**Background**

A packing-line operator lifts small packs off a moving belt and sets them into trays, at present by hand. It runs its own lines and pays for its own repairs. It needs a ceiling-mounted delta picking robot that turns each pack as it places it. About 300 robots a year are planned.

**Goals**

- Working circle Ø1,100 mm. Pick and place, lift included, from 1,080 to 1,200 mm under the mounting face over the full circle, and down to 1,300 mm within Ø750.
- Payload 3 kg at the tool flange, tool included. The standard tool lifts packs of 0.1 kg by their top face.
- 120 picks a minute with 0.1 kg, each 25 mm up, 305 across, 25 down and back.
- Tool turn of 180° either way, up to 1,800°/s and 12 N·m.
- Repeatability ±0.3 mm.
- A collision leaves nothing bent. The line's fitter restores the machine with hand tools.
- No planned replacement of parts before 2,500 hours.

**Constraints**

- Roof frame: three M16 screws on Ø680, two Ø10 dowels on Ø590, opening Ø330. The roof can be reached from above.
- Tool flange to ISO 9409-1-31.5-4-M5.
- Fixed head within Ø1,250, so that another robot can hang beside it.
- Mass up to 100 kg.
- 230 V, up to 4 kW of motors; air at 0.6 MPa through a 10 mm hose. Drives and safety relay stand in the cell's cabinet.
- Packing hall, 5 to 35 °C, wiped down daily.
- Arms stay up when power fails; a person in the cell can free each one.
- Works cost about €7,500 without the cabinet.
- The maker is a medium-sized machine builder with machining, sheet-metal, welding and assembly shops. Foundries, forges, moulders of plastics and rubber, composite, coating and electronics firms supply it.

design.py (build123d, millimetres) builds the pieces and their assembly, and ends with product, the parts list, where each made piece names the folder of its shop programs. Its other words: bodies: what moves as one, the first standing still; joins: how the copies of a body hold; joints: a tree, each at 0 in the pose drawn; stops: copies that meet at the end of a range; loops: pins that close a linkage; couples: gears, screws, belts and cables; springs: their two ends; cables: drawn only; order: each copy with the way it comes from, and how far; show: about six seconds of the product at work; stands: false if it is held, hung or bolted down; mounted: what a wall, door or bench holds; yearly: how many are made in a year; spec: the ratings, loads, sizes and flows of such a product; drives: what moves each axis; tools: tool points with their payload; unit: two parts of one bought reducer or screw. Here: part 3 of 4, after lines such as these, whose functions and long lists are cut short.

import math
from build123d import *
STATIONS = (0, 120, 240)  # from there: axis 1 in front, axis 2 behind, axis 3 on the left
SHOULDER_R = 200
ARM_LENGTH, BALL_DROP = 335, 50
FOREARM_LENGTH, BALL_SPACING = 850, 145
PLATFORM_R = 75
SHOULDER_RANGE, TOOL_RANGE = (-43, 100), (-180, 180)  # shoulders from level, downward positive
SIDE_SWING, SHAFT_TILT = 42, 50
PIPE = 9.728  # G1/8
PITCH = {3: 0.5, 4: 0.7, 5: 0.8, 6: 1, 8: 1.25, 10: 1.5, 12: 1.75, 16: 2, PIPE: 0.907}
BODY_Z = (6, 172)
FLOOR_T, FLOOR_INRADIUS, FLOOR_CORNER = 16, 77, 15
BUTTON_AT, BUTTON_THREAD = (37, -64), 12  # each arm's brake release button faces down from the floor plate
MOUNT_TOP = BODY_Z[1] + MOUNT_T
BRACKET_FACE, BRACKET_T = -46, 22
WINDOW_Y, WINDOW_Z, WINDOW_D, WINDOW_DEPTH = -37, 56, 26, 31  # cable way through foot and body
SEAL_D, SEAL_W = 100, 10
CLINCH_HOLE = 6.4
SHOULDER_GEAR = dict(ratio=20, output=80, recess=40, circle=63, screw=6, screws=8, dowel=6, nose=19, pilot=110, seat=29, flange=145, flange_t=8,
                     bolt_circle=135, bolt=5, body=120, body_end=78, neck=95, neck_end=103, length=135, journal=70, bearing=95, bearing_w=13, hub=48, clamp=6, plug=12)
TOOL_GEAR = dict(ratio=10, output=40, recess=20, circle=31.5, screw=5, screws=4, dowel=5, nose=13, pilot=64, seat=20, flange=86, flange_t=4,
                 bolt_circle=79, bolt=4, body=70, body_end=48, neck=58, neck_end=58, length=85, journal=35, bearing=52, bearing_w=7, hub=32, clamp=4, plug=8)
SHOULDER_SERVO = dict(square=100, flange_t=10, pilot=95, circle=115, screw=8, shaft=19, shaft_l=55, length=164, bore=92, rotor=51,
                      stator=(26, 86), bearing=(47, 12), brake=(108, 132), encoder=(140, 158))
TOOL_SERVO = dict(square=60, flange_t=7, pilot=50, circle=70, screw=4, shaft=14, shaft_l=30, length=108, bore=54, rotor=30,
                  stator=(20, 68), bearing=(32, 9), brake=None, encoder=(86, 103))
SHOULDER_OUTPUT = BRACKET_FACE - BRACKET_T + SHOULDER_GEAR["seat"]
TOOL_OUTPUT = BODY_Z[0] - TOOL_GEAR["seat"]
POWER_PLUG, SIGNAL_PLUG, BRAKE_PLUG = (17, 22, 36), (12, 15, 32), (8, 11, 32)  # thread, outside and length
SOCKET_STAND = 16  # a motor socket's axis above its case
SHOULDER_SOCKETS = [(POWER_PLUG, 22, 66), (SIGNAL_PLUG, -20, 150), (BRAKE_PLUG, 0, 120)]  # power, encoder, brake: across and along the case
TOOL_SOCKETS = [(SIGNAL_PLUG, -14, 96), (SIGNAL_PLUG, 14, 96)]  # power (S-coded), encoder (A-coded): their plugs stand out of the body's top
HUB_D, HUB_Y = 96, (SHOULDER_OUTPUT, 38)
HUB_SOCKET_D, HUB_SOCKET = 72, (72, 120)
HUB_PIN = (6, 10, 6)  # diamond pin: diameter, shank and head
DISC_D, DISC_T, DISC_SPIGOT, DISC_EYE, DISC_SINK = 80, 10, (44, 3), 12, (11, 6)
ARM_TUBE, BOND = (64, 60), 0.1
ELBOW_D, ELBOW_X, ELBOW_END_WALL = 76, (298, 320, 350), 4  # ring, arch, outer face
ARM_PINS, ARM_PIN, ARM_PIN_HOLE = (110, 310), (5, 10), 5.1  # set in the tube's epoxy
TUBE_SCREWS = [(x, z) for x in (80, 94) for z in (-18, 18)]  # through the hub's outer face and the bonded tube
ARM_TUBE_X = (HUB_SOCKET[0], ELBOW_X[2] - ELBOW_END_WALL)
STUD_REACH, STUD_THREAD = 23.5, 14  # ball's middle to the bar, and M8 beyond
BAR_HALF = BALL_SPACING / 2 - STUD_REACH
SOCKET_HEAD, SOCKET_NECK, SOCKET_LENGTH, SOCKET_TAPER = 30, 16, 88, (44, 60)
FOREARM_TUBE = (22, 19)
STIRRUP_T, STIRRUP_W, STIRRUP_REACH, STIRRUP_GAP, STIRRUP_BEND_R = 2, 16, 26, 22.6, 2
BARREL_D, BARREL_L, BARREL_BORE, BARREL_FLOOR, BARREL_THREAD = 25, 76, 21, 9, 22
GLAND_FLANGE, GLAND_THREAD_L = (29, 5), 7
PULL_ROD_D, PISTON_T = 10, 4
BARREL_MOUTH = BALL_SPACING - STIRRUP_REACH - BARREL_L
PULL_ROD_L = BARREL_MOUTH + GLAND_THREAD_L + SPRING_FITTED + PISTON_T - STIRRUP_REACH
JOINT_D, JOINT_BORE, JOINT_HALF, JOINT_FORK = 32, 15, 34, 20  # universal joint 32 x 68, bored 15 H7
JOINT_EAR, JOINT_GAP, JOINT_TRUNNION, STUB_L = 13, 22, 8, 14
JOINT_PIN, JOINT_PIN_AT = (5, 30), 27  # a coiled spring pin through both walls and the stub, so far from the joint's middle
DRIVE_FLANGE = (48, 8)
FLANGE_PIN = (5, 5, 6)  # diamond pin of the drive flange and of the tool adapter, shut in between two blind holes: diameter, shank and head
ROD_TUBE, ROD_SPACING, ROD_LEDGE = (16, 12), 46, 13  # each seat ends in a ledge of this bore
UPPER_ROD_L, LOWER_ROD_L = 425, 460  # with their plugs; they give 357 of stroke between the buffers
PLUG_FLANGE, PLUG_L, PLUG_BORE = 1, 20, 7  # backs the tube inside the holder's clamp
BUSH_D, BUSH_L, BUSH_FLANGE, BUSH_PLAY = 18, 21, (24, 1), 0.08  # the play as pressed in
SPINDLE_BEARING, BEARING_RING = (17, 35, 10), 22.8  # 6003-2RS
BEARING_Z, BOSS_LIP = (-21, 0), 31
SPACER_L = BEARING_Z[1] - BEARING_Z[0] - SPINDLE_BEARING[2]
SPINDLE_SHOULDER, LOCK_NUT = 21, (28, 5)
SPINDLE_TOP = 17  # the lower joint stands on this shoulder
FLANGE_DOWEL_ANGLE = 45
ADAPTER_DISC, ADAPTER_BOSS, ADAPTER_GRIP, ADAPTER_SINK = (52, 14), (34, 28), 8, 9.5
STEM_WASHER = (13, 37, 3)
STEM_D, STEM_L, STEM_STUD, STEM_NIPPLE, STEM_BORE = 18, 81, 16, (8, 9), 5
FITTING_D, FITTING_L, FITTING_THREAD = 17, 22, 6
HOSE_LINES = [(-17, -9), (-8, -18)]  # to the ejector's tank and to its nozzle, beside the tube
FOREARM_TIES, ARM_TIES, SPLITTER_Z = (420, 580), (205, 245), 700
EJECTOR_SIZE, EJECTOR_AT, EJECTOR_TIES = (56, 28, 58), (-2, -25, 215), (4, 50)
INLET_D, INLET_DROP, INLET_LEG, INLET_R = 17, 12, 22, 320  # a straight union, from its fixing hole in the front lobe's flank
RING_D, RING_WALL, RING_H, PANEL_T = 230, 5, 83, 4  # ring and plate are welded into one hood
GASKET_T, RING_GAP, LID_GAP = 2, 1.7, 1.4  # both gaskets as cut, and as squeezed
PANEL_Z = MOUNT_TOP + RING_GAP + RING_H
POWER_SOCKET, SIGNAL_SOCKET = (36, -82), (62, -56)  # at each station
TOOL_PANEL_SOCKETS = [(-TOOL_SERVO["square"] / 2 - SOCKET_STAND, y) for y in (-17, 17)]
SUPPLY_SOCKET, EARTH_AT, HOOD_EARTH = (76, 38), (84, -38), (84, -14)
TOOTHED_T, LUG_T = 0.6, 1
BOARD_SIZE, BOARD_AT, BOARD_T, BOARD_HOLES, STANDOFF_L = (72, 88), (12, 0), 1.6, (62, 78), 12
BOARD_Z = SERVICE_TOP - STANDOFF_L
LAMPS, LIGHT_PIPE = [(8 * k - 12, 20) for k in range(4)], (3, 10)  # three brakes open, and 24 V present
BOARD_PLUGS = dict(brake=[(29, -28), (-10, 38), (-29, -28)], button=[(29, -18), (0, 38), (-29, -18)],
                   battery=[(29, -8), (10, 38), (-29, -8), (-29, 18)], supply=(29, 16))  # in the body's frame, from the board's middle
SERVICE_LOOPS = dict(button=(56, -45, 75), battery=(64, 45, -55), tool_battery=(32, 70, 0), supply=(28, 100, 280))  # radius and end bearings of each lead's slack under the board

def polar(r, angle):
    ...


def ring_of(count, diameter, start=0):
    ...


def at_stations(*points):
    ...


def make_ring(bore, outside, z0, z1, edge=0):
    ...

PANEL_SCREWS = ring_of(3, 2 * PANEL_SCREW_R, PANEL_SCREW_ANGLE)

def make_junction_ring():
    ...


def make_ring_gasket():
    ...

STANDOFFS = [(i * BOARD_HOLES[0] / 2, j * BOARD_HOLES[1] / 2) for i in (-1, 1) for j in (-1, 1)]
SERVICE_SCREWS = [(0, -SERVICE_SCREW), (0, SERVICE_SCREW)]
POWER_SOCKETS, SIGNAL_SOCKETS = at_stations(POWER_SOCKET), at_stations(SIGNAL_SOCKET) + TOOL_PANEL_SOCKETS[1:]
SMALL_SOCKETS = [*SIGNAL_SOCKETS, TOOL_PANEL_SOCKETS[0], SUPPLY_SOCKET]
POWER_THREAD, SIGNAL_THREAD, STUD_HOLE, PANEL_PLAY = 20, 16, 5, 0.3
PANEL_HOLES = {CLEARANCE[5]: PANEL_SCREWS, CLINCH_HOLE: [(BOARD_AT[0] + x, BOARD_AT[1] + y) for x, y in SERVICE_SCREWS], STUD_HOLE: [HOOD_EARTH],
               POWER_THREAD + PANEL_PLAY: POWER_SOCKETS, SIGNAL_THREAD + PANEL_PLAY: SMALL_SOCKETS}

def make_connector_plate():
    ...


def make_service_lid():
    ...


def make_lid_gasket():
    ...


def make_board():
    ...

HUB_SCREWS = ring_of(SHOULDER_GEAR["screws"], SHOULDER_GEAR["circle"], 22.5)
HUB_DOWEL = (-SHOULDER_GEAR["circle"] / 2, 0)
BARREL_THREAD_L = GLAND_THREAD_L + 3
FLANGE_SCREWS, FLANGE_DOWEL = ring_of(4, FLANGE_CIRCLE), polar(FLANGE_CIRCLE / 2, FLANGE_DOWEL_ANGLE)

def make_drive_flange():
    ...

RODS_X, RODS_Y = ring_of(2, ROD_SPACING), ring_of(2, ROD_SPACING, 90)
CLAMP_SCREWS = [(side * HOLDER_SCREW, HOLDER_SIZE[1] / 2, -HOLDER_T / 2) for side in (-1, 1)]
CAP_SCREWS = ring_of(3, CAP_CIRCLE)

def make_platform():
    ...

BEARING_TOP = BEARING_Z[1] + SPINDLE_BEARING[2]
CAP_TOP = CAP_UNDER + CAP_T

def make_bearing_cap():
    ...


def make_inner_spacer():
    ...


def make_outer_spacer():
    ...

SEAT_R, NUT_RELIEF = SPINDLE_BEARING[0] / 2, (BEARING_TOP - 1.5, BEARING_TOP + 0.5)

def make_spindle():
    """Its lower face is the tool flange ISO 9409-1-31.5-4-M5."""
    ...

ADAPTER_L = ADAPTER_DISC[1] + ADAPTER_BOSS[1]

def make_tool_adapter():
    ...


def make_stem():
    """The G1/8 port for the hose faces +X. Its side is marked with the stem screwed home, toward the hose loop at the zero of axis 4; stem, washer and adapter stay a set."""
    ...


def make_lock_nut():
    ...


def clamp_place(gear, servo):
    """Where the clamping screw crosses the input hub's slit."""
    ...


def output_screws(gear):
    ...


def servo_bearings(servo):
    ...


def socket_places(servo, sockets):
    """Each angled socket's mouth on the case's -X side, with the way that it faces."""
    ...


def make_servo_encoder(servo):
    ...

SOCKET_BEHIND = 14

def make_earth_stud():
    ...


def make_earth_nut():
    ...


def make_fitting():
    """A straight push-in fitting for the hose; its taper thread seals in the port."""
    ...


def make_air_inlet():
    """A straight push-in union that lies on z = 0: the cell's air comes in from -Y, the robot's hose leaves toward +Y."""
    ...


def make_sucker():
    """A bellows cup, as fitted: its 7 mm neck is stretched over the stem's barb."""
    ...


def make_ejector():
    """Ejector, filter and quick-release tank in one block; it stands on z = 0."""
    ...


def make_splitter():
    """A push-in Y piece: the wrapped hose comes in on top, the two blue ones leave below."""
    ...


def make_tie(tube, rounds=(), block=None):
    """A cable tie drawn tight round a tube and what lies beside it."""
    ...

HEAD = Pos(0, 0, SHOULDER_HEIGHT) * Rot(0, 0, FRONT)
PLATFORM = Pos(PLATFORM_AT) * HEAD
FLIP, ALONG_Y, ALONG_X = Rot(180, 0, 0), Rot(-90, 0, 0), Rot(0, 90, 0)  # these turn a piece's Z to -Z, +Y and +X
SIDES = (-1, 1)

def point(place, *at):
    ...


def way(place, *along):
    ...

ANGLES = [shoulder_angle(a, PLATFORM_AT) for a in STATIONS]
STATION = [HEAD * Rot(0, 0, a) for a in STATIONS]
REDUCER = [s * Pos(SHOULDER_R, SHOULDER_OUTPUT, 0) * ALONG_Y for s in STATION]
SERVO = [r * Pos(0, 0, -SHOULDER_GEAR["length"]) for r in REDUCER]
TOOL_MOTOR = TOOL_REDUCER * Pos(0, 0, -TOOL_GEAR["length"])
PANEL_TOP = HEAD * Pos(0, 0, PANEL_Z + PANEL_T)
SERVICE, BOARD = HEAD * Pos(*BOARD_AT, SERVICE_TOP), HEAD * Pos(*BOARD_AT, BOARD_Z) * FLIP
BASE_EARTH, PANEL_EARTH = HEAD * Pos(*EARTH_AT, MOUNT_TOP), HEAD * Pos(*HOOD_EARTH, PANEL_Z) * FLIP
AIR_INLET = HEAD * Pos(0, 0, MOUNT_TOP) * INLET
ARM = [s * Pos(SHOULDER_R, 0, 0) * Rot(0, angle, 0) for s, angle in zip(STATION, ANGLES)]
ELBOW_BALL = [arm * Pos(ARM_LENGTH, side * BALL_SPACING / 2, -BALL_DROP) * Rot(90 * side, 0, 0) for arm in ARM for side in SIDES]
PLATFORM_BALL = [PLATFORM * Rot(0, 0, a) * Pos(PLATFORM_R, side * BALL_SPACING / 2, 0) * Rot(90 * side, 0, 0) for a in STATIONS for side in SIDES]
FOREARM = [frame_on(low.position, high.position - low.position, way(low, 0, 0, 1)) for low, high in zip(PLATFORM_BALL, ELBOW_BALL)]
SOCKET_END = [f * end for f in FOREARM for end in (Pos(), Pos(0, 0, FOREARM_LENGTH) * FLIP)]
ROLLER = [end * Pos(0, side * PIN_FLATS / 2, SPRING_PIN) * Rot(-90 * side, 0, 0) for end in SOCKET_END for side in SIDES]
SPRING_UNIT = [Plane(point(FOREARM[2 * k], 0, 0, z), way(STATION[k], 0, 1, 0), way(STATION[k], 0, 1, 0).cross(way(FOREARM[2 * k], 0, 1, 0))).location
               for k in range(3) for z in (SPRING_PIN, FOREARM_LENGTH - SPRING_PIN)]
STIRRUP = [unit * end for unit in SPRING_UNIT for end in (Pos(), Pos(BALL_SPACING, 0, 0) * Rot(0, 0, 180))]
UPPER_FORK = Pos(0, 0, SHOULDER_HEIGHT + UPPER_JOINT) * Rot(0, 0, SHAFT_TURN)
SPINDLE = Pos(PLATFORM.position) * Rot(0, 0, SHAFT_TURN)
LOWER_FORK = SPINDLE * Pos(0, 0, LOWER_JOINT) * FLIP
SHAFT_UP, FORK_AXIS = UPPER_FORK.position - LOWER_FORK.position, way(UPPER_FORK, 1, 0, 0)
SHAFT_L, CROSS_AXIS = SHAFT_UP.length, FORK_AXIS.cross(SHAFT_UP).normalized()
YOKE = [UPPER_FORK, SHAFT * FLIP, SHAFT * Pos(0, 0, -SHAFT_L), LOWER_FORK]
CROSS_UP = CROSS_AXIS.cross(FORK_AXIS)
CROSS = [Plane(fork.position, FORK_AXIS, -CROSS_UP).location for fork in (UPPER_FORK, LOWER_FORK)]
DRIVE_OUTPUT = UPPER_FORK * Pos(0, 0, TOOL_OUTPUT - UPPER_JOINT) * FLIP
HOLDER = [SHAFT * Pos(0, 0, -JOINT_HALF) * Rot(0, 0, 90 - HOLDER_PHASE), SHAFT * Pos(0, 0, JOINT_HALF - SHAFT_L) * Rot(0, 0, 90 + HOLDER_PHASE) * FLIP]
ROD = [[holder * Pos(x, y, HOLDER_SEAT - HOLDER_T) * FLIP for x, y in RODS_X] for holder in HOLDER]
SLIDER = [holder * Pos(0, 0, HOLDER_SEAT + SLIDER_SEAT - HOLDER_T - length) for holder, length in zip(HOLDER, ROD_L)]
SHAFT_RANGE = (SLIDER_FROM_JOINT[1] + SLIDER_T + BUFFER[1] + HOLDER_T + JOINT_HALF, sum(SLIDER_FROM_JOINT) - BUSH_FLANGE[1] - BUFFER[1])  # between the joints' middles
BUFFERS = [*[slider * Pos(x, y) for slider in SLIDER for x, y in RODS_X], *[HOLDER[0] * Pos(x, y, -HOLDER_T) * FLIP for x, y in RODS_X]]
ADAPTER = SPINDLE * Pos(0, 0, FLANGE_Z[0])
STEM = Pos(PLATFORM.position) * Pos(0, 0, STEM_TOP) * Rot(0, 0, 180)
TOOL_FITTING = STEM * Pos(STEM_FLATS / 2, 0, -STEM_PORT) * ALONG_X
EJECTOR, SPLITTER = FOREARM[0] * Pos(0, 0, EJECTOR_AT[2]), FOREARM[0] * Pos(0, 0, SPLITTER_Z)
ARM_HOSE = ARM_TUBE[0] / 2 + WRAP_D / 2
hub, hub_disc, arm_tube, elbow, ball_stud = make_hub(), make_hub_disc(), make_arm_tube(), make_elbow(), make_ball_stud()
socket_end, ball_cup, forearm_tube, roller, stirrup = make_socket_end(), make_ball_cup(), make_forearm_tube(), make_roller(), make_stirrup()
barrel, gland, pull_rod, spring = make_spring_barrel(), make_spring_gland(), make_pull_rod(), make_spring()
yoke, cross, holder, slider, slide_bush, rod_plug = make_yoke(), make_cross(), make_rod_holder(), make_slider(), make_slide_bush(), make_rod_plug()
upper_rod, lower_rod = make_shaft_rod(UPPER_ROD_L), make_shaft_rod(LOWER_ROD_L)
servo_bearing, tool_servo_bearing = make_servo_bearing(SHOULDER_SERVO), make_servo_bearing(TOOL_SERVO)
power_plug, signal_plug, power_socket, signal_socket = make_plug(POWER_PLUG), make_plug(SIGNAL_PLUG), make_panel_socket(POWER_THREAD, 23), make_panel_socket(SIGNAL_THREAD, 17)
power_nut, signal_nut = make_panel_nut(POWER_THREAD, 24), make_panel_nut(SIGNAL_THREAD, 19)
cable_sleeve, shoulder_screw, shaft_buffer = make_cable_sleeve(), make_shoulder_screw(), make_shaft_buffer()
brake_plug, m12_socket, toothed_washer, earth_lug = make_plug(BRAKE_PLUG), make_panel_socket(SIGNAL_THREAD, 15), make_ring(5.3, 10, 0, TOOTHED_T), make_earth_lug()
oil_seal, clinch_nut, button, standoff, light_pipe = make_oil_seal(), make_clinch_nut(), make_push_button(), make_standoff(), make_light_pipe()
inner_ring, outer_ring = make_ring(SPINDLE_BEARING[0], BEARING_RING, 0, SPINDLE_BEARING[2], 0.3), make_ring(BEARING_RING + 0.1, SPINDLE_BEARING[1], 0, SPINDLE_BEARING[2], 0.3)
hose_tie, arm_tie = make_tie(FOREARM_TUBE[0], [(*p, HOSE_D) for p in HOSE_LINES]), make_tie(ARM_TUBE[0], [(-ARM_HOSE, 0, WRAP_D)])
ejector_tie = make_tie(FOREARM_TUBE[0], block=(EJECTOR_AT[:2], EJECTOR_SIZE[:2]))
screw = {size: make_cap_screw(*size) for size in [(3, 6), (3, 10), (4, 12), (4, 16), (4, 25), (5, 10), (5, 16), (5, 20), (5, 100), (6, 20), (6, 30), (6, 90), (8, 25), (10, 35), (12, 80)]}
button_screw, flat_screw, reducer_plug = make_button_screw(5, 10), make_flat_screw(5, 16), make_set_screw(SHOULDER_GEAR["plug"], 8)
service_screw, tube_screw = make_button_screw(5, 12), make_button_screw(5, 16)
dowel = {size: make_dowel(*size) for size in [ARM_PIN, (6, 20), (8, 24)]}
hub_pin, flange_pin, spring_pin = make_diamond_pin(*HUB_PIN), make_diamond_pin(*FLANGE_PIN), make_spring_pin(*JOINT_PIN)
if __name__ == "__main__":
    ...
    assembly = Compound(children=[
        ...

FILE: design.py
        *[TOOL_MOTOR * Pos(0, 0, z) * tool_servo_bearing for z in servo_bearings(TOOL_SERVO)],  # Tool servo bearing
        TOOL_MOTOR * make_servo_encoder(TOOL_SERVO),  # Tool servo encoder-1
        *[TOOL_MOTOR * Pos(x, y, -TOOL_SERVO["flange_t"]) * FLIP * screw[4, 16] for x, y in ring_of(4, TOOL_SERVO["circle"], 45)],  # Tool servo screw
        HEAD * Pos(0, 0, MOUNT_TOP) * make_ring_gasket(),  # Ring gasket-1
        HEAD * Pos(0, 0, MOUNT_TOP + RING_GAP) * make_junction_ring(),  # Junction ring-1
        HEAD * Pos(0, 0, PANEL_Z) * make_connector_plate(),  # Connector plate-1
        *[PANEL_TOP * Pos(x, y) * screw[5, 100] for x, y in PANEL_SCREWS],  # Panel screw
        *[PANEL_TOP * Pos(x, y) * power_socket for x, y in POWER_SOCKETS],  # Power socket
        *[PANEL_TOP * Pos(x, y) * signal_socket for x, y in SIGNAL_SOCKETS],  # Signal socket
        PANEL_TOP * Pos(*TOOL_PANEL_SOCKETS[0]) * m12_socket,  # Tool power socket-1
        PANEL_TOP * Pos(*SUPPLY_SOCKET) * m12_socket,  # Supply socket-1
        *[HEAD * Pos(x, y, BODY_Z[0] - FLOOR_T) * FLIP * button for x, y in at_stations(BUTTON_AT)],  # Brake release button
        *[HEAD * Pos(x, y, PANEL_Z) * power_nut for x, y in POWER_SOCKETS],  # Power socket nut
        *[HEAD * Pos(x, y, PANEL_Z) * signal_nut for x, y in SMALL_SOCKETS],  # Signal socket nut
        *[HEAD * Pos(x, y, PANEL_Z) * FLIP * clinch_nut for x, y in PANEL_HOLES[CLINCH_HOLE]],  # Clinch nut
        SERVICE * make_service_lid(),  # Service lid-1
        PANEL_TOP * Pos(*BOARD_AT) * make_lid_gasket(),  # Lid gasket-1
        *[SERVICE * Pos(x, y, TOOTHED_T) * service_screw for x, y in SERVICE_SCREWS],  # Service screw
        *[SERVICE * Pos(x, y) * FLIP * standoff for x, y in STANDOFFS],  # Standoff
        *[SERVICE * Pos(x, y) * light_pipe for x, y in LAMPS],  # Light pipe
        BOARD * make_board(),  # Brake board-1
        *[SERVICE * Pos(x, y, -STANDOFF_L - BOARD_T) * FLIP * screw[3, 6] for x, y in STANDOFFS],  # Board screw
        *[place * toothed_washer for place in (BASE_EARTH, PANEL_EARTH, *[SERVICE * Pos(x, y) for x, y in SERVICE_SCREWS])],  # Toothed washer
        *[place * Pos(0, 0, TOOTHED_T) * earth_lug for place in (BASE_EARTH, PANEL_EARTH)],  # Earth lug
        BASE_EARTH * Pos(0, 0, TOOTHED_T + LUG_T) * screw[5, 10],  # Earth screw-1
        PANEL_EARTH * Pos(0, 0, -PANEL_T) * make_earth_stud(),  # Earth stud-1
        PANEL_EARTH * Pos(0, 0, TOOTHED_T + LUG_T) * make_earth_nut(),  # Earth nut-1
        AIR_INLET * make_air_inlet(),  # Air inlet-1
        AIR_INLET * Pos(0, 0, INLET_D) * screw[4, 25],  # Inlet screw-1
        *[arm * hub for arm in ARM],  # Arm hub
        *[arm * Pos(0, HUB_Y[1], 0) * ALONG_Y * hub_disc for arm in ARM],  # Hub disc
        *[arm * Pos(x, HUB_Y[1] + DISC_T - DISC_SINK[1], z) * ALONG_Y * screw[6, 90] for arm in ARM for x, z in HUB_SCREWS],  # Hub screw
        *[arm * Pos(HUB_DOWEL[0], HUB_Y[0], HUB_DOWEL[1]) * ALONG_Y * FLIP * hub_pin for arm in ARM],  # Hub dowel
        *[arm * arm_tube for arm in ARM],  # Arm tube
        *[arm * Pos(x, HUB_Y[1], z) * ALONG_Y * tube_screw for arm in ARM for x, z in TUBE_SCREWS],  # Tube screw
        *[arm * elbow for arm in ARM],  # Elbow
        *[arm * Pos(x, side * d / 2, 0) * Rot(90 * side, 0, 0) * dowel[ARM_PIN] for arm in ARM for x, d in zip(ARM_PINS, (HUB_SOCKET_D, ELBOW_D)) for side in SIDES],  # Arm pin
        *[ball * ball_stud for ball in ELBOW_BALL + PLATFORM_BALL],  # Ball stud
        *[f * forearm_tube for f in FOREARM],  # Forearm tube
        *[end * socket_end for end in SOCKET_END],  # Socket end
        *[end * ALONG_X * ball_cup for end in SOCKET_END],  # Ball cup
        *[r * roller for r in ROLLER],  # Spring roller
        *[r * shoulder_screw for r in ROLLER],  # Roller screw
        *[s * stirrup for s in STIRRUP],  # Stirrup
        *[s * Pos(STIRRUP_REACH - STIRRUP_T, 0, 0) * ALONG_X * FLIP * button_screw for s in STIRRUP],  # Stirrup screw
        *[u * Pos(STIRRUP_REACH, 0, 0) * ALONG_X * pull_rod for u in SPRING_UNIT],  # Pull rod
        *[u * Pos(BARREL_MOUTH, 0, 0) * ALONG_X * gland for u in SPRING_UNIT],  # Spring gland
        *[u * Pos(BARREL_MOUTH + GLAND_THREAD_L, 0, 0) * ALONG_X * spring for u in SPRING_UNIT],  # Spring
        *[u * Pos(BARREL_MOUTH + BARREL_L, 0, 0) * ALONG_X * FLIP * barrel for u in SPRING_UNIT],  # Spring barrel
        DRIVE_OUTPUT * make_drive_flange(),  # Drive flange-1
        *[DRIVE_OUTPUT * Pos(x, y, DRIVE_FLANGE[1]) * flat_screw for x, y in FLANGE_SCREWS],  # Flange screw
        DRIVE_OUTPUT * Pos(*FLANGE_DOWEL) * Rot(0, 0, FLANGE_DOWEL_ANGLE) * FLIP * flange_pin,  # Flange dowel-1
        *[place * yoke for place in YOKE],  # Joint fork
        *[place * cross for place in CROSS],  # Joint cross
        *[place * Pos(0, -JOINT_PIN[1] / 2, JOINT_PIN_AT) * ALONG_Y * spring_pin for place in YOKE],  # Joint pin
        *[place * holder for place in HOLDER],  # Rod holder
        *[place * slider for place in SLIDER],  # Slider
        *[place * Pos(x, y) * slide_bush for place in SLIDER for x, y in RODS_Y],  # Slide bush
        *[place * upper_rod for place in ROD[0]],  # Upper rod
        *[place * lower_rod for place in ROD[1]],  # Lower rod
        *[place * rod_plug for pair in ROD for place in pair],  # Rod plug
        *[place * Pos(at) * ALONG_Y * screw[5, 20] for place in HOLDER for at in CLAMP_SCREWS],  # Holder screw
        *[place * shaft_buffer for place in BUFFERS],  # Shaft buffer
        PLATFORM * make_platform(),  # Platform-1
        *[PLATFORM * Pos(0, 0, z) * outer_ring for z in BEARING_Z],  # Spindle bearing outer
        *[PLATFORM * Pos(0, 0, z) * inner_ring for z in BEARING_Z],  # Spindle bearing inner
        PLATFORM * Pos(0, 0, BEARING_Z[1] - SPACER_L) * make_outer_spacer(),  # Outer spacer-1
        PLATFORM * Pos(0, 0, BEARING_Z[1] - SPACER_L) * make_inner_spacer(),  # Inner spacer-1
        PLATFORM * make_bearing_cap(),  # Bearing cap-1
        *[PLATFORM * Pos(x, y, CAP_TOP) * screw[3, 10] for x, y in CAP_SCREWS],  # Cap screw
        SPINDLE * make_spindle(),  # Spindle-1
        SPINDLE * Pos(0, 0, BEARING_TOP) * make_lock_nut(),  # Lock nut-1
        ADAPTER * make_tool_adapter(),  # Tool adapter-1
        *[ADAPTER * Pos(x, y, -ADAPTER_GRIP) * FLIP * screw[5, 16] for x, y in FLANGE_SCREWS],  # Adapter screw
        ADAPTER * Pos(*FLANGE_DOWEL) * Rot(0, 0, FLANGE_DOWEL_ANGLE) * flange_pin,  # Flange dowel-2
        STEM * make_ring(*STEM_WASHER[:2], 0, STEM_WASHER[2]),  # Stem washer-1
        STEM * make_stem(),  # Suction stem-1
        TOOL_FITTING * make_fitting(),  # Hose fitting-1
        STEM * Pos(0, 0, -STEM_L) * make_sucker(),  # Suction cup-1
        EJECTOR * make_ejector(),  # Ejector-1
        SPLITTER * make_splitter(),  # Hose splitter-1
        *[EJECTOR * Pos(0, 0, z) * ejector_tie for z in EJECTOR_TIES],  # Ejector tie
        SPLITTER * Pos(0, 0, 14) * make_tie(FOREARM_TUBE[0], [(*p, 15) for p in HOSE_LINES]),  # Splitter tie-1
        *[FOREARM[0] * Pos(0, 0, z) * hose_tie for z in FOREARM_TIES],  # Hose tie
        *[ARM[0] * Pos(x, 0, 0) * ALONG_X * arm_tie for x in ARM_TIES],  # Arm tie
    ])


# ================================================================ The product
def copy(piece, *numbers):
    return [f"{piece}-{n}" for n in numbers]


def share(piece, k, each=1):
    """The k-th set of a piece's copies, counted from 0."""
    return copy(piece, *range(k * each + 1, (k + 1) * each + 1))


def one(piece, k=0):
    return f"{piece}-{k + 1}"


def xyz(vector):
    return [round(c, 6) for c in vector]


def thread(male, d, pitch, place, z0, z1):
    return {"male": male, "d": d, "pitch": pitch, "from": xyz(point(place, 0, 0, z0)), "to": xyz(point(place, 0, 0, z1))}


def made(folder, material, finish, **more):
    return {"folder": folder, "material": material, "finish": finish, **more}


def bought(name, finish, grams, **more):
    return {"bought": name, "finish": finish, "grams": grams, **more}


def carbon(what, outside, inside, length, colour="#1c1c1e"):
    grams = round(math.pi / 4 * (outside**2 - inside**2) * length * 1.55e-3)
    return bought(f"{what} carbon fibre tube {outside} x {inside} x {length}", colour + " plastic", grams, material="carbon fibre")


def drive_pieces(names, gear, servo, sockets, reducer, motor, grams):
    """A bought reducer and a bought servo, part by part."""
    x, z = clamp_place(gear, servo)
    case = [thread(False, servo["screw"], PITCH[servo["screw"]], Pos(*p, -gear["length"]), 0, 2.5 * servo["screw"]) for p in ring_of(4, servo["circle"], 45)]
    case.append(thread(False, gear["plug"], PITCH[gear["plug"]], Pos(x, servo["square"] / 2, z) * ALONG_Y, 0, -9))
    output = [thread(False, gear["screw"], PITCH[gear["screw"]], Pos(*p), 0, -11) for p in output_screws(gear)]
    clamp = [thread(False, gear["clamp"], PITCH[gear["clamp"]], Pos(x, 0, z) * ALONG_Y, -0.75, -gear["hub"] / 2.5)]
    mouths = [thread(True, plug[0], 1, mouth, 0, 8) for (plug, *_), mouth in zip(sockets, socket_places(servo, sockets))]
    parts = [(names[0] + " case", reducer, "steel", case), (names[0] + " bearing", reducer, "steel", None), (names[0] + " output", reducer, "blackened steel", output),
             (names[0] + " input", reducer, "steel", clamp), (names[1] + " case", motor, "black paint", mouths), (names[1] + " stator", motor, "copper", None),
             (names[1] + " rotor", motor, "steel", None), (names[1] + " bearing", motor, "steel", None), (names[1] + " encoder", motor, "#2a6b3a plastic", None),
             (names[1] + " brake", motor, "zinc steel", None)]
    return {name: bought(unit, finish, g, **({"threads": threads} if threads else {})) for (name, unit, finish, threads), g in zip(parts, grams)}


RED, WHITE, BLACK, SILVER = "#c8202f", "#ecebe8", "#1d1d1f anodised", "aluminium"
WROUGHT, STRONG, ACETAL = "aluminium 6061-T6", "aluminium 7075-T6", "acetal (POM)"
UNIVERSAL_JOINT = f"needle-bearing universal joint {JOINT_D} x {2 * JOINT_HALF}, bored {JOINT_BORE} H7 with reamed pin holes, {SHAFT_TILT} degrees, 45 N m at 10 degrees"
SEALED_BEARING, ROD_STOCK = "ball bearing 6003-2RS 17 x 35 x 10, sealed and greased for life", "ground, filament-wound +-45 degrees, high-modulus"
BAR_THREADS = [Pos(0, side * BAR_HALF, 0) * Rot(90 * side, 0, 0) for side in SIDES]
# Cap screws are of class 12.9. Screws, studs, glands, stem and lock nut are set with medium thread locker; the earth and service screws are dry,
# and the cover screws, which bear on ABS, have a nylon patch.
SCREWS = {"Floor screw": "M6x30", "Mount screw": "M10x35", "Foot screw": "M10x35", "Stop screw": "M12x80", "Clamp screw": "M6x20", "Reducer screw": "M5x20", "Servo screw": "M8x25",
          "Rail screw": "M5x16", "Tool clamp screw": "M4x12", "Tool reducer screw": "M4x12", "Tool servo screw": "M4x16", "Panel screw": "M5x100", "Board screw": "M3x6",
          "Earth screw": "M5x10", "Inlet screw": "M4x25", "Hub screw": "M6x90", "Holder screw": "M5x20",
          "Cap screw": "M3x10", "Adapter screw": "M5x16"}

PIECES = {
    "Body": made("body", "aluminium A356", RED + " paint"),
    "Floor plate": made("floor_plate", WROUGHT, RED + " paint"),
    "Mounting plate": made("mounting_plate", "mild steel S235", RED + " paint"),
    "Drive bracket": made("drive_bracket", WROUGHT, BLACK),
    "Stop post": made("stop_post", "free-cutting steel 11SMnPb30", "blackened steel"),

    "Stop sleeve": made("stop_sleeve", "rubber NBR", "black rubber"),
    "Cable sleeve": made("cable_sleeve", "rubber NBR", "black rubber"),
    "Shaft buffer": made("shaft_buffer", "rubber NBR", "black rubber"),
    "Ring gasket": made("ring_gasket", "rubber EPDM", "black rubber"),
    "Lid gasket": made("lid_gasket", "foam", "black rubber"),
    "Cover rail": made("cover_rail", "mild steel S235", "zinc steel"),
    "Drive cover": made("drive_cover", "ABS", WHITE + " plastic"),
    "Cover lid": made("cover_lid", "ABS", RED + " plastic"),
    "Junction ring": made("junction_ring", "aluminium 6063-T6", SILVER),
    "Connector plate": made("connector_plate", "aluminium 5052-H32", SILVER),
    "Service lid": made("service_lid", "aluminium 5052-H32", SILVER),
    "Brake board": made("brake_board", "FR4", "green"),
    "Arm hub": made("arm_hub", WROUGHT, BLACK),
    "Hub disc": made("hub_disc", WROUGHT, "#e2bd2e anodised"),
    "Elbow": made("elbow", WROUGHT, BLACK, threads=[thread(False, 8, PITCH[8], Pos(ARM_LENGTH, 0, -BALL_DROP) * end, 0, STUD_THREAD + 2) for end in BAR_THREADS]),
    "Ball stud": made("ball_stud", "stainless steel 420", "stainless steel", threads=[thread(True, 8, PITCH[8], Pos(0, 0, STUD_REACH), 2.5, STUD_THREAD)]),
    "Socket end": made("socket_end", STRONG, SILVER),
    "Ball cup": made("ball_cup", ACETAL, "white plastic"),
    "Spring roller": made("spring_roller", ACETAL, "white plastic"),
    "Stirrup": made("stirrup", "stainless steel 304", "stainless steel"),
    "Pull rod": made("pull_rod", STRONG, SILVER),
    "Spring gland": made("spring_gland", "brass C360", "nickel", threads=[thread(True, BARREL_THREAD, 1, Pos(), 2, GLAND_THREAD_L)]),
    "Spring": made("spring", "stainless steel 304", "stainless steel"),
    "Spring barrel": made("spring_barrel", WROUGHT, SILVER, threads=[thread(False, BARREL_THREAD, 1, Pos(0, 0, BARREL_L), 0, -BARREL_THREAD_L)]),
    "Drive flange": made("drive_flange", STRONG, BLACK),
    "Rod holder": made("rod_holder", STRONG, SILVER),
    "Slider": made("slider", WROUGHT, BLACK),
    "Rod plug": made("rod_plug", WROUGHT, SILVER),
    "Platform": made("platform", WROUGHT, BLACK,
                     threads=[thread(False, 8, PITCH[8], Rot(0, 0, a) * Pos(PLATFORM_R, 0, 0) * end, 0, STUD_THREAD + 2) for a in STATIONS for end in BAR_THREADS]),
    "Outer spacer": made("outer_spacer", WROUGHT, SILVER),
    "Inner spacer": made("inner_spacer", WROUGHT, SILVER),
    "Bearing cap": made("bearing_cap", WROUGHT, SILVER),
    "Spindle": made("spindle", STRONG, BLACK, threads=[thread(True, SPINDLE_BEARING[0], 1, Pos(), NUT_RELIEF[1], SPINDLE_TOP)]),
    "Tool adapter": made("tool_adapter", WROUGHT, SILVER, threads=[thread(False, 12, PITCH[12], Pos(0, 0, -ADAPTER_L), 0, STEM_STUD + 1)]),
    "Suction stem": made("suction_stem", WROUGHT, SILVER, threads=[thread(True, 12, PITCH[12], Pos(), 3.5, STEM_STUD)]),
    **drive_pieces(("Reducer", "Servo"), SHOULDER_GEAR, SHOULDER_SERVO, SHOULDER_SOCKETS,
                   "two-stage planetary reducer size 110, 20:1, flange output on tapered roller bearings, 82 N m/arcmin",
                   "AC servo motor 230 V 1000 W, 3000 rpm, 3.18 N m, with 24 V brake and absolute encoder", (2900, 250, 2100, 400, 1200, 1550, 900, 90, 100, 700)),
    **drive_pieces(("Tool reducer", "Tool servo"), TOOL_GEAR, TOOL_SERVO, TOOL_SOCKETS, "planetary reducer size 64, 10:1, flange output",
                   "AC servo motor 230 V 400 W, 3000 rpm, 1.27 N m, with absolute encoder", (700, 45, 380, 130, 370, 520, 280, 30, 70)),
    "Arm seal": bought(f"rotary shaft seal DIN 3760 {SHOULDER_GEAR['output']} x {SEAL_D} x {SEAL_W}", "black rubber", 40, material="rubber NBR"),
    "Arm tube": carbon("roll-wrapped", *ARM_TUBE, ARM_TUBE_X[1] - ARM_TUBE_X[0]),
    "Forearm tube": carbon("roll-wrapped", *FOREARM_TUBE, FOREARM_LENGTH - 2 * SOCKET_LENGTH),
    "Upper rod": carbon(ROD_STOCK, *ROD_TUBE, UPPER_ROD_L - PLUG_FLANGE, "#3a322e"),
    "Lower rod": carbon(ROD_STOCK, *ROD_TUBE, LOWER_ROD_L - PLUG_FLANGE, "#3a322e"),
    "Slide bush": bought(f"flanged plain bush {ROD_TUBE[0]} x {BUSH_D} x {BUSH_L}, self-lubricating polymer for dry linear motion on carbon fibre", "black plastic", 2),
    "Joint fork": bought(UNIVERSAL_JOINT, "blackened steel", 95),
    "Joint cross": bought(UNIVERSAL_JOINT, "steel", 40),
    "Spindle bearing outer": bought(SEALED_BEARING, "steel", 27),
    "Spindle bearing inner": bought(SEALED_BEARING, "steel", 12),
    "Lock nut": bought("bearing lock nut KM3 M17x1", "steel", 13, threads=[thread(False, SPINDLE_BEARING[0], 1, Pos(), 0, LOCK_NUT[1])]),
    "Stem washer": bought("large washer ISO 7093 for M12", "stainless steel", 22),
    "Suction cup": bought("bellows suction cup 22 mm", "#d0223a rubber", 4, material="silicone"),  # 32 N at -85 kPa: goods to 0.1 kg at full speed
    "Hose fitting": bought("push-in fitting R1/8 for 10 mm hose", "nickel", 18, threads=[thread(True, PIPE, PITCH[PIPE], Pos(), 0, -FITTING_THREAD)]),
    "Air inlet": bought("push-in straight union for 10 mm hose, with fixing hole", "black plastic", 12),
    "Ejector": bought("vacuum ejector 0.6 MPa, -85 kPa, with filter and quick-release tank", "#dcdad6 plastic", 110),
    "Hose splitter": bought("push-in Y piece for 10 mm hose", "black plastic", 15),
    **{name: bought(f"nylon cable tie 4.8 x {length}", "black plastic", 2, material="PA6", flexible=True)
       for name, length in (("Ejector tie", 250), ("Splitter tie", 200), ("Hose tie", 160), ("Arm tie", 300))},
    "Power plug": bought("keyed power plug M17, 4 poles, 20 A", "nickel", 45, threads=[thread(False, POWER_PLUG[0], 1, Pos(), 0, 9)]),
    **{name: bought(plug, "nickel", 20, threads=[thread(False, SIGNAL_PLUG[0], 1, Pos(), 0, 9)])
       for name, plug in (("Signal plug", "keyed plug M12, A-coded, 8 poles, 30 V 2 A"), ("Tool power plug", "keyed power plug M12, S-coded, 630 V 12 A"))},
    "Brake plug": bought("keyed plug M8, 3 poles, 60 V 4 A", "nickel", 10, threads=[thread(False, BRAKE_PLUG[0], 1, Pos(), 0, 9)]),
    "Power socket": bought("keyed panel socket M23, 4 poles, 28 A 630 V", "nickel", 60, threads=[thread(True, POWER_THREAD, 1.5, Pos(), 0, -8)]),
    **{name: bought("keyed panel socket " + kind, "nickel", grams, threads=[thread(True, SIGNAL_THREAD, 1.5, Pos(), 0, -8)])
       for name, kind, grams in (("Signal socket", "M17, 8 poles, 7 A", 35), ("Tool power socket", "M12, S-coded, 630 V 12 A", 25), ("Supply socket", "M12, L-coded, 5 poles, 63 V 16 A", 25))},
    **{name: bought(f"panel lock nut M{d}x{pitch}", "nickel", grams, threads=[thread(False, d, pitch, Pos(), 0, -3)])
       for name, d, pitch, grams in (("Power socket nut", POWER_THREAD, 1.5, 5), ("Signal socket nut", SIGNAL_THREAD, 1.5, 3))},
    "Roller screw": bought("socket shoulder screw 5 x 6, M4 x 8", "stainless steel", 3.5, threads=[thread(True, 4, PITCH[4], Pos(), 0, -8)]),
    "Earth lug": bought("ring terminal M5 for the earth wire", "tin", 2),
    "Toothed washer": bought("toothed lock washer DIN 6798 A for M5", "zinc steel", 0.25),
    "Light pipe": bought("press-in light pipe 3 x 10", "clear", 0.1, material="PC"),
    "Brake release button": bought("momentary push button switch M12x1, 24 V 2 A", "stainless steel", 10, threads=[thread(True, BUTTON_THREAD, 1, Pos(), 0, -14)]),
    "Standoff": {"bought": f"STANDOFF M3x{STANDOFF_L}"},
    "Clinch nut": {"bought": "CLINCH M5"},
    "Earth stud": {"bought": "STUD M5x12"},
    "Earth nut": {"bought": "ISO4032 M5"},
    **{name: {"bought": "ISO4762 " + size} for name, size in SCREWS.items()},
    **{name: {"bought": "ISO7380 " + size, "finish": "stainless steel"} for name, size in (("Cover screw", "M5x10"), ("Stirrup screw", "M5x10"), ("Service screw", "M5x12"), ("Tube screw", "M5x16"))},
    "Flange screw": {"bought": "ISO10642 M5x16"},
    "Access plug": {"bought": "ISO4026 M12x8"},
    "Tool access plug": {"bought": "ISO4026 M8x6"},
    **{name: {"bought": "ISO2338 " + size} for name, size in (("Floor dowel", "6x20"), ("Foot dowel", "8x24"), ("Mount dowel", "8x24"), ("Arm pin", "5x10"))},
    "Joint pin": bought("coiled spring pin ISO 8750 {} x {}, 5.25 to 5.5 across when free".format(*JOINT_PIN), "steel", 3, material="spring steel"),
    # A keyed punch presses each diamond pin in, with its lands square to the line from the pilot.
    **{name: bought("hardened diamond locating pin {}, press-fit shank {} long, head {} long".format(*size), "steel", grams, material="bearing steel 100Cr6")
       for name, size, grams in (("Hub dowel", HUB_PIN, 3), ("Flange dowel", FLANGE_PIN, 1.3))},
}

# ---------------------------------------------------------------- What moves as one
ARMS, SHOULDERS = [f"upper arm {k + 1}" for k in range(3)], [f"shoulder {k + 1}" for k in range(3)]
FOREARMS = [f"forearm {k + 1}{side}" for k in range(3) for side in "ab"]
UNITS = [f"{end} spring {k + 1}" for k in range(3) for end in ("lower", "upper")]
RODS = copy("Upper rod", 1, 2) + copy("Lower rod", 1, 2)
TIES = copy("Ejector tie", 1, 2) + ["Splitter tie-1"] + copy("Hose tie", 1, 2)

BODIES = {"head": ["Body-1"]}
for k in range(3):
    BODIES[ARMS[k]] = [one(p, k) for p in ("Arm hub", "Hub disc", "Hub dowel", "Arm tube", "Elbow", "Reducer output")] + share("Hub screw", k, 8) + share("Arm pin", k, 4) + share("Ball stud", k, 2)
    BODIES[ARMS[k]] += share("Tube screw", k, 4)
    BODIES[f"rotor {k + 1}"] = [one(p, k) for p in ("Servo rotor", "Reducer input", "Clamp screw")]
for k in range(6):
    BODIES[FOREARMS[k]] = [one("Forearm tube", k)] + share("Socket end", k, 2) + share("Ball cup", k, 2) + share("Spring roller", k, 4) + share("Roller screw", k, 4)
    BODIES[UNITS[k] + " rod"] = [one("Pull rod", k), one("Stirrup", 2 * k), one("Stirrup screw", 2 * k)]
    BODIES[UNITS[k] + " barrel"] = [one("Spring barrel", k), one("Spring gland", k), one("Spring", k), one("Stirrup", 2 * k + 1), one("Stirrup screw", 2 * k + 1)]
BODIES[ARMS[0]] += copy("Arm tie", 1, 2)
BODIES[FOREARMS[0]] += ["Ejector-1", "Hose splitter-1", *TIES]
BODIES["platform"] = ["Platform-1", "Outer spacer-1", "Bearing cap-1", *share("Ball stud", 1, 6), *share("Spindle bearing outer", 0, 2), *share("Cap screw", 0, 3)]
BODIES["tool"] = ["Spindle-1", "Inner spacer-1", "Lock nut-1", "Joint fork-4", "Joint pin-4", "Tool adapter-1", "Flange dowel-2", "Stem washer-1", "Suction stem-1",
                  "Hose fitting-1", "Suction cup-1", *share("Spindle bearing inner", 0, 2), *share("Adapter screw", 0, 4)]
BODIES["rotor 4"] = ["Tool servo rotor-1", "Tool reducer input-1", "Tool clamp screw-1"]
BODIES["driving fork"] = ["Tool reducer output-1", "Drive flange-1", "Flange dowel-1", "Joint fork-1", "Joint pin-1", *share("Flange screw", 0, 4)]
for k, half in enumerate(("upper", "lower")):
    BODIES[half + " cross"] = [one("Joint cross", k)]
    BODIES[half + " shaft"] = [one("Rod holder", k), one("Slider", k), one("Joint fork", k + 1), one("Joint pin", k + 1), *share(half.title() + " rod", 0, 2),
                               *[name for piece in ("Rod plug", "Slide bush", "Holder screw", "Shaft buffer") for name in share(piece, k, 2)]]
BODIES["upper shaft"] += share("Shaft buffer", 2, 2)

JOINS = [
    *[[one("Floor dowel", k), "Body-1", "press"] for k in range(2)],  # all round dowels are m6 in H7, tapped home in a blind hole
    *[[one("Foot dowel", k), "Body-1", "press"] for k in range(6)],
    *[[one("Mount dowel", k), "Body-1", "press"] for k in range(2)],
    *[[one("Arm seal", k), one("Drive bracket", k), "press"] for k in range(3)],
    *[[one("Stop sleeve", k), one("Stop post", k), "glue"] for k in range(6)],
    *[[one("Cable sleeve", k), one("Drive bracket", k), "glue"] for k in range(3)],
    ["Connector plate-1", "Junction ring-1", "weld"],  # TIG, all round
    ["Earth stud-1", "Connector plate-1", "press"], ["Lid gasket-1", "Connector plate-1", "glue"],
    *[[one("Clinch nut", k), one("Cover rail", k // 4) if k < 24 else "Connector plate-1", "press"] for k in range(26)],
    *[[one(piece, k), "Service lid-1", "press"] for piece in ("Standoff", "Light pipe") for k in range(4)],
    *[[one("Reducer input", k), one("Servo rotor", k), "clamp"] for k in range(3)],
    ["Tool reducer input-1", "Tool servo rotor-1", "clamp"],
    *[[one("Arm tube", k), one(end, k), "glue"] for k in range(3) for end in ("Arm hub", "Elbow")],
    *[[one("Arm pin", k), one("Elbow" if k % 4 > 1 else "Arm hub", k // 4), "glue"] for k in range(12)],
    *[[one("Hub dowel", k), one("Arm hub", k), "press"] for k in range(3)],
    *[[one("Socket end", k), one("Forearm tube", k // 2), "glue"] for k in range(12)],
    *[[one("Ball cup", k), one("Socket end", k), "press"] for k in range(12)],  # the sprung ball keeps it on its floor
    *[[one("Rod plug", k), RODS[k], "glue"] for k in range(4)],
    *[[RODS[k], one("Slider", k // 2), "glue"] for k in range(4)],
    *[[RODS[k], one("Rod holder", k // 2), "clamp"] for k in range(4)],
    *[[one("Shaft buffer", k), one("Slider", k // 2) if k < 4 else "Rod holder-1", "glue"] for k in range(6)],
    *[[one("Joint pin", k), stub, "press"] for k, stub in enumerate(("Drive flange-1", "Rod holder-1", "Rod holder-2", "Spindle-1"))],
    *[[one("Slide bush", k), one("Slider", k // 2), "press"] for k in range(4)],
    ["Flange dowel-1", "Drive flange-1", "press"], ["Flange dowel-2", "Tool adapter-1", "press"],
    ["Suction cup-1", "Suction stem-1", "snap"],  # stretched over the barb
    *[[tie, "Forearm tube-1", "tie"] for tie in TIES], *[[tie, "Ejector-1", "tie"] for tie in TIES[:2]], ["Splitter tie-1", "Hose splitter-1", "tie"],
    *[[tie, "Arm tube-1", "tie"] for tie in copy("Arm tie", 1, 2)],
]


# ---------------------------------------------------------------- Joints
def joint(name, kind, on, moves, at, axis, **more):
    return {"name": name, "type": kind, "on": on, "moves": moves, "at": xyz(at), "axis": xyz(axis), **more}


def either_way(limit, axis, straight, now):
    stands = math.degrees(math.atan2(straight.cross(now).dot(axis), straight.dot(now)))
    return [round(side * limit - stands, 1) for side in SIDES]


def loop(a, b, at, **more):
    return {"between": [a, b], "at": xyz(at), **more}


UP, DOWN, EAST, WEST, NORTH, SOUTH = (0, 0, 1), (0, 0, -1), (1, 0, 0), (-1, 0, 0), (0, 1, 0), (0, -1, 0)
BALL_RANGE = {"tilt": [-SIDE_SWING, SIDE_SWING], "lean": [-SIDE_SWING, SIDE_SWING], "turn": [-75, 75]}
JOINTS, LOOPS = [], []
# Each shoulder's range is its own soft limit. No shoulder can run its whole range while the other two stand still
# The controller keeps the platform 10 clear of both of the shaft's buffers and 5 degrees inside its joints' tilt: from 675 under the shoulders to 820 at Ø1,100,
# to 925 at Ø750, and to 1,005 on the axis. That takes the shoulders from -40 to 78 degrees. An overrun meets the buffers and then pops the forearms off;
# the stop posts catch the freed arms, and hold them while the forearms are off for service.
for k in range(3):
    axis = way(STATION[k], 0, 1, 0)
    JOINTS.append(joint(SHOULDERS[k], "hinge", "head", ARMS[k], REDUCER[k].position, axis, range=[round(limit - ANGLES[k], 1) for limit in SHOULDER_RANGE]))
    JOINTS.append(joint(f"motor {k + 1}", "hinge", "head", f"rotor {k + 1}", SERVO[k].position, axis))
for k in range(6):
    JOINTS.append(joint("elbow " + FOREARMS[k][-2:], "ball", ARMS[k // 2], FOREARMS[k], ELBOW_BALL[k].position, way(FOREARM[k], 1, 0, 0), range=BALL_RANGE))
JOINTS.append(joint("platform ball", "ball", FOREARMS[0], "platform", PLATFORM_BALL[0].position, way(FOREARM[0], 1, 0, 0), range=BALL_RANGE))
LOOPS += [loop(FOREARMS[k], "platform", PLATFORM_BALL[k].position, type="ball", axis=xyz(way(FOREARM[k], 1, 0, 0))) for k in range(1, 6)]
for k, unit in enumerate(SPRING_UNIT):
    swing = either_way(SIDE_SWING, way(unit, 0, 1, 0), way(FOREARM[k // 2 * 2], 1, 0, 0), way(unit, 1, 0, 0))
    for side, part in enumerate((" rod", " barrel")):
        JOINTS.append(joint(UNITS[k] + part + " swing", "hinge", FOREARMS[k // 2 * 2 + side], UNITS[k] + part, STIRRUP[2 * k + side].position, way(unit, 0, 1, 0), range=swing))
    # The rod slides in gland and barrel, 18 mm when the pair is spread over its balls and not at all at work
    for a, b, x in ((" barrel", " rod", STIRRUP_REACH + PULL_ROD_L - PISTON_T / 2), (" rod", " barrel", BARREL_MOUTH)):
        LOOPS.append(loop(UNITS[k] + a, UNITS[k] + b, point(unit, x, 0, 0), type="slot", axis=xyz(way(unit, 0, 1, 0)), along=xyz(way(unit, 1, 0, 0))))
JOINTS += [
    joint("tool turn", "hinge", "head", "driving fork", DRIVE_OUTPUT.position, UP, range=list(TOOL_RANGE)),
    joint("motor 4", "hinge", "head", "rotor 4", TOOL_MOTOR.position, UP),
    joint("upper fork", "hinge", "driving fork", "upper cross", UPPER_FORK.position, FORK_AXIS, range=either_way(SHAFT_TILT, FORK_AXIS, Vector(UP), CROSS_UP)),
    joint("upper cross", "hinge", "upper cross", "upper shaft", UPPER_FORK.position, CROSS_AXIS, range=either_way(SHAFT_TILT, CROSS_AXIS, CROSS_UP, SHAFT_UP)),
    joint("telescope", "slide", "upper shaft", "lower shaft", SLIDER[0].position, -SHAFT_UP.normalized(), range=[round(limit - SHAFT_L, 2) for limit in SHAFT_RANGE]),
    joint("lower cross", "hinge", "lower shaft", "lower cross", LOWER_FORK.position, CROSS_AXIS, range=either_way(SHAFT_TILT, CROSS_AXIS, SHAFT_UP, CROSS_UP)),
    joint("spindle", "hinge", "platform", "tool", PLATFORM.position, UP),
]
LOOPS += [loop("lower cross", "tool", point(LOWER_FORK, side * (JOINT_GAP + JOINT_D) / 4, 0, 0), axis=xyz(FORK_AXIS)) for side in SIDES]  # the last fork's two bearings


# ---------------------------------------------------------------- Cables and hoses
def via(body, place, at, along):
    return [body, xyz(point(place, *at)), xyz(way(place, *along).normalized())]


def run(place, corners, radius):
    """A lead in the head through these corners, each rounded to the radius."""
    corners = [Vector(c) for c in corners]
    legs = [(b - a).normalized() for a, b in zip(corners, corners[1:])]
    points = [(corners[0], legs[0])]
    for corner, before, after in zip(corners[1:], legs, legs[1:]):
        half = math.radians(before.get_angle(after)) / 2
        back, crown = radius * math.tan(half), corner + (after - before).normalized() * (radius / math.cos(half) - radius)
        points += [(corner - before * back, before), *[(crown, before + after)] * (half > 0.5), (corner + after * back, after)]
    return [via("head", place, at, along) for at, along in [*points, (corners[-1], legs[-1])]]


def cable(name, d, finish, through):
    return {"name": name, "d": d, "finish": finish, "through": through}


PANEL_BACK, BOARD_LEADS, PLUG_TOP = PANEL_Z + PANEL_T - SOCKET_BEHIND, BOARD_Z - 28, BOARD_Z - BOARD_T - 7
WAY_Y, LEAD_X, BUTTON_TABS = BRACKET_FACE + WINDOW_Y, SHOULDER_R - SHOULDER_SERVO["square"] / 2 - SOCKET_STAND, BODY_Z[0] - FLOOR_T + 19


def to_servo(n, x, z):
    """Down the body's corner at x, through the window at z, and along the drive to its n-th plug."""
    plug, across, along = SHOULDER_SOCKETS[n]
    end = SHOULDER_OUTPUT - SHOULDER_GEAR["length"] - along + 10 + plug[2]
    return [(x, WAY_Y, z), (LEAD_X, WAY_Y, z), (LEAD_X, WAY_Y - 44, z), (LEAD_X, WAY_Y - 94, -across), (LEAD_X, end, -across)]


def beside(at, by, bearing, z):
    return at[0] + polar(by, bearing)[0], at[1] + polar(by, bearing)[1], z


def pin(plug, n):
    """A place n poles from the middle of one of the board's plugs, which lie along its edges."""
    return (plug[0], plug[1] - math.copysign(2.5, plug[0]) * n) if abs(plug[0]) > abs(plug[1]) else (plug[0] + 2.5 * n, plug[1])


def coil(r, first, last, z0, z1):
    """A service loop round the junction box, from one bearing and height to another."""
    count = math.ceil(abs(last - first) / 35)
    return [(*polar(r, first + (last - first) * n / count), z0 + (z1 - z0) * n / count) for n in range(count + 1)]


def from_panel(at, z):
    return [(*at, PANEL_BACK), (*at, z)]


def to_board(start, plug, station=0, shift=0, slack=None):
    """From a point of a station, along under the board, round its service loop and up into one of its plugs."""
    x, y, _ = Vector(BOARD_AT[0] + plug[0], BOARD_AT[1] + plug[1]).rotate(Axis.Z, -station)
    z = BOARD_LEADS + shift
    return [start, (*start[:2], z), *(coil(*slack, z, z) if slack else ()), (x, y, z), (x, y, PLUG_TOP)]


# Supply rails, all from the control cabinet, which holds the four servo drives, the safety relay, the 24 V supply and a 3.4 Ah buffer for the brake board:
#   230 V three-phase from drives 1 to 3, 6.6 A rated and 20 A peak: M23 power sockets, 4G1.5, M17 plugs, shoulder servos.
#   230 V three-phase from drive 4, limited to its rated 2.8 A: S-coded tool power socket, 4G0.75, S-coded plug, tool servo.
#   5 V 0.2 A and serial data from each drive: M17 signal sockets, shielded pairs, A-coded M12 plugs, encoders and their thermistors.
#   24 V 2.5 A and each drive's brake contact: L-coded supply socket, brake board, M8 plugs, 0.8 A to each brake; a release button feeds its brake from the 24 V, fused at 3 A.
#   No plug fits a socket of another voltage or function. Each coil is clamped at 37 V, so its brake closes in about 20 ms.
#   3.6 V 0.4 mA from the cell on the brake board, through a resistor and a blocking diode: spliced into each encoder's lead at its socket.
#   Stop button and door switches open the safety relay in the cabinet (stop category 1): the drives brake along the path, and after 0.15 s
#   its delayed contacts remove their torque and drop the brake outputs.
#   Earth: each power socket's pin to its motor, and on to a lug on the mounting plate and another on the hood; toothed washers bond the service lid.
#   Air at 0.6 MPa from the cell's 3/2 valve: inlet, wrapped hose, splitter, then the ejector's nozzle and its tank; vacuum from the ejector to the stem.
#   When the valve vents the line, the tank blows the goods off the cup.
#   Heat: each motor passes its losses through reducer and bracket to the body, the ground mounting plate and the roof frame. Picking, it averages a quarter
#   of its rated speed: about 95 W with brake and reducer at rated torque, or 60 K over the room.
# Each motor's leads are threaded from its side, slim end first (insert of 16, insert of 12, board plug), and coiled in the junction box:
# the hood lifts 150 with everything connected. The other leads have a service loop under the board, so that the service lid comes out and turns over
# with all plugs in. The buttons' wires unplug at the board and come down with the floor plate.
CABLES, COIL_TOP, COIL_FOOT = [], PANEL_BACK - 28, MOUNT_TOP + 18
for k, station in enumerate(STATION):
    brake_at, button_at, battery_at = (BOARD_PLUGS[kind][k] for kind in ("brake", "button", "battery"))
    power_from, signal_from = at_stations(POWER_SOCKET)[1], at_stations(SIGNAL_SOCKET)[1]  # each arm's sockets stand at the next station
    brake_from = to_board((*polar(72, 50), 0), brake_at, STATIONS[k])[:1:-1]
    brake_bearing = math.degrees(math.atan2(brake_from[0][1], brake_from[0][0])) % 360
    CABLES += [
        cable(f"power {k + 1}", 8, "orange rubber", run(station, [*from_panel(power_from, COIL_TOP), *coil(97, 85, 262, COIL_TOP - 3, COIL_FOOT),
                                                                  (POWER_SOCKET[0], WAY_Y, COIL_FOOT - 3), *to_servo(0, POWER_SOCKET[0], WINDOW_Z - 6.5)], 25)),
        cable(f"encoder {k + 1}", 6, "green rubber", run(station, [*from_panel(signal_from, COIL_TOP + 4), *coil(81, 105, 275, COIL_TOP + 2, COIL_FOOT + 12),
                                                                   (51, WAY_Y, COIL_FOOT + 10), *to_servo(1, 51, WINDOW_Z + 6)], 19)),
        cable(f"brake {k + 1}", 4.5, "grey rubber", run(station, [*brake_from, *coil(70, brake_bearing + 45, 280 + 360 * (brake_bearing > 180), BOARD_LEADS - 8, COIL_FOOT + 2),
                                                                  (44, WAY_Y, COIL_FOOT), *to_servo(2, 44, WINDOW_Z)], 14)),
        *[cable(f"release button {k + 1} {name}", 1.6, finish, run(station, to_board(beside(BUTTON_AT, 2 * side, 0, BUTTON_TABS), pin(button_at, side), STATIONS[k], 7 - 1.5 * side, SERVICE_LOOPS["button"]), 6))
          for side, name, finish in zip(SIDES, ("feed", "return"), ("red rubber", "white rubber"))],
        cable(f"battery {k + 1}", 2, "black rubber", run(station, to_board((signal_from[0], signal_from[1] - 4, PANEL_BACK), battery_at, STATIONS[k], 4, SERVICE_LOOPS["battery"]), 7)),
    ]
TOOL_PLUG_TOP, TOOL_COIL = TOOL_OUTPUT + TOOL_GEAR["length"] + TOOL_SOCKETS[0][2] + 10 + SIGNAL_PLUG[2], MOUNT_TOP + 38
CABLES += [
    *[cable(name, 6, finish, run(HEAD, [*from_panel((x, y), TOOL_COIL + 9), *coil(r, 180 + side * 75, 180 + side * 285, TOOL_COIL + 7, TOOL_COIL), (x, across, TOOL_COIL), (x, across, TOOL_PLUG_TOP)], 18.5))
      for name, finish, r, side, (x, y), (_, across, _) in zip(("power 4", "encoder 4"), ("orange rubber", "green rubber"), (48, 58), SIDES[::-1], TOOL_PANEL_SOCKETS, TOOL_SOCKETS[::-1])],
    cable("battery 4", 2, "black rubber", run(HEAD, to_board((TOOL_PANEL_SOCKETS[1][0] + 4, TOOL_PANEL_SOCKETS[1][1], PANEL_BACK), BOARD_PLUGS["battery"][3], 0, 11, SERVICE_LOOPS["tool_battery"]), 7)),
    cable("brake supply", 5, "grey rubber", run(HEAD, to_board((*SUPPLY_SOCKET, PANEL_BACK), BOARD_PLUGS["supply"], 0, 0, SERVICE_LOOPS["supply"]), 16)),
    cable("earth", 3, "#9acd32 rubber", run(HEAD, [*from_panel(beside(at_stations(POWER_SOCKET)[1], 6, 54, 0)[:2], PANEL_BACK - 12), *coil(102, 74, 104, PANEL_BACK - 12, PANEL_BACK - 12),
                                                   (*polar(104, 106), MOUNT_TOP + 3), *coil(88, 130, 310, MOUNT_TOP + 3, MOUNT_TOP + 3),
                                                   (EARTH_AT[0] - 32, EARTH_AT[1], MOUNT_TOP + 3), (EARTH_AT[0] - 16, EARTH_AT[1], MOUNT_TOP + 3)], 10)),
    cable("hood earth", 3, "#9acd32 rubber", run(HEAD, [*from_panel(beside(POWER_SOCKET, 6, 110, 0)[:2], PANEL_BACK - 14), (HOOD_EARTH[0] - 30, HOOD_EARTH[1] - 24, PANEL_BACK - 14),
                                                        (HOOD_EARTH[0] - 30, HOOD_EARTH[1], PANEL_Z - 3), (HOOD_EARTH[0] - 16, HOOD_EARTH[1], PANEL_Z - 3)], 10)),
]

# From the inlet to the first tie on the arm the hose hangs free: 780 long, where the lowest arm takes 700. So does the loop to the stem, which lets the tool
# turn half round each way. Their points are given on the nearest link
BLUE, HOSED = "#1e9be0 plastic", FOREARMS[0]
OVER_HEAD = [via("head", STATION[0], at, along) for at, along in (
    ((262, -346, 226), (1, -0.7, 0.25)), ((312, -368, 180), (0.35, 0.1, -1)), ((326, -300, 98), (0, 1, 0)), ((326, -226, 170), (0, 0.6, 1)), ((314, -160, 232), (-0.1, 1, 0.15)),
    ((312, -92, 204), (0, 1, -1)), ((322, -38, 142), (0.4, 0.7, -1)))]
ALONG_ARM = [via(ARMS[0], ARM[0], (x, 0, ARM_HOSE), (1, 0, 0)) for x in ARM_TIES]
ELBOW_LOOP = [via(ARMS[0], ARM[0], at, along) for at, along in (((298, 60, 36), (0.1, 1, -0.3)), ((342, 148, -24), (1, 0, -0.5)), ((392, 84, -48), (0.1, -1, -0.1)), ((378, -42, -74), (-0.35, -1, -0.5)))]
SPLITTER_TOP = [sum(c) / 2 - 1 for c in zip(*HOSE_LINES)]
INLET_MOUTH = [via("head", AIR_INLET, (-INLET_DROP, INLET_LEG + y, INLET_D / 2), NORTH) for y in (-10, 2)]
DOWN_FOREARM = [[via(HOSED, FOREARM[0], (*line, z), DOWN) for z in (SPLITTER_Z + 8, *FOREARM_TIES[::-1])] for line in HOSE_LINES]
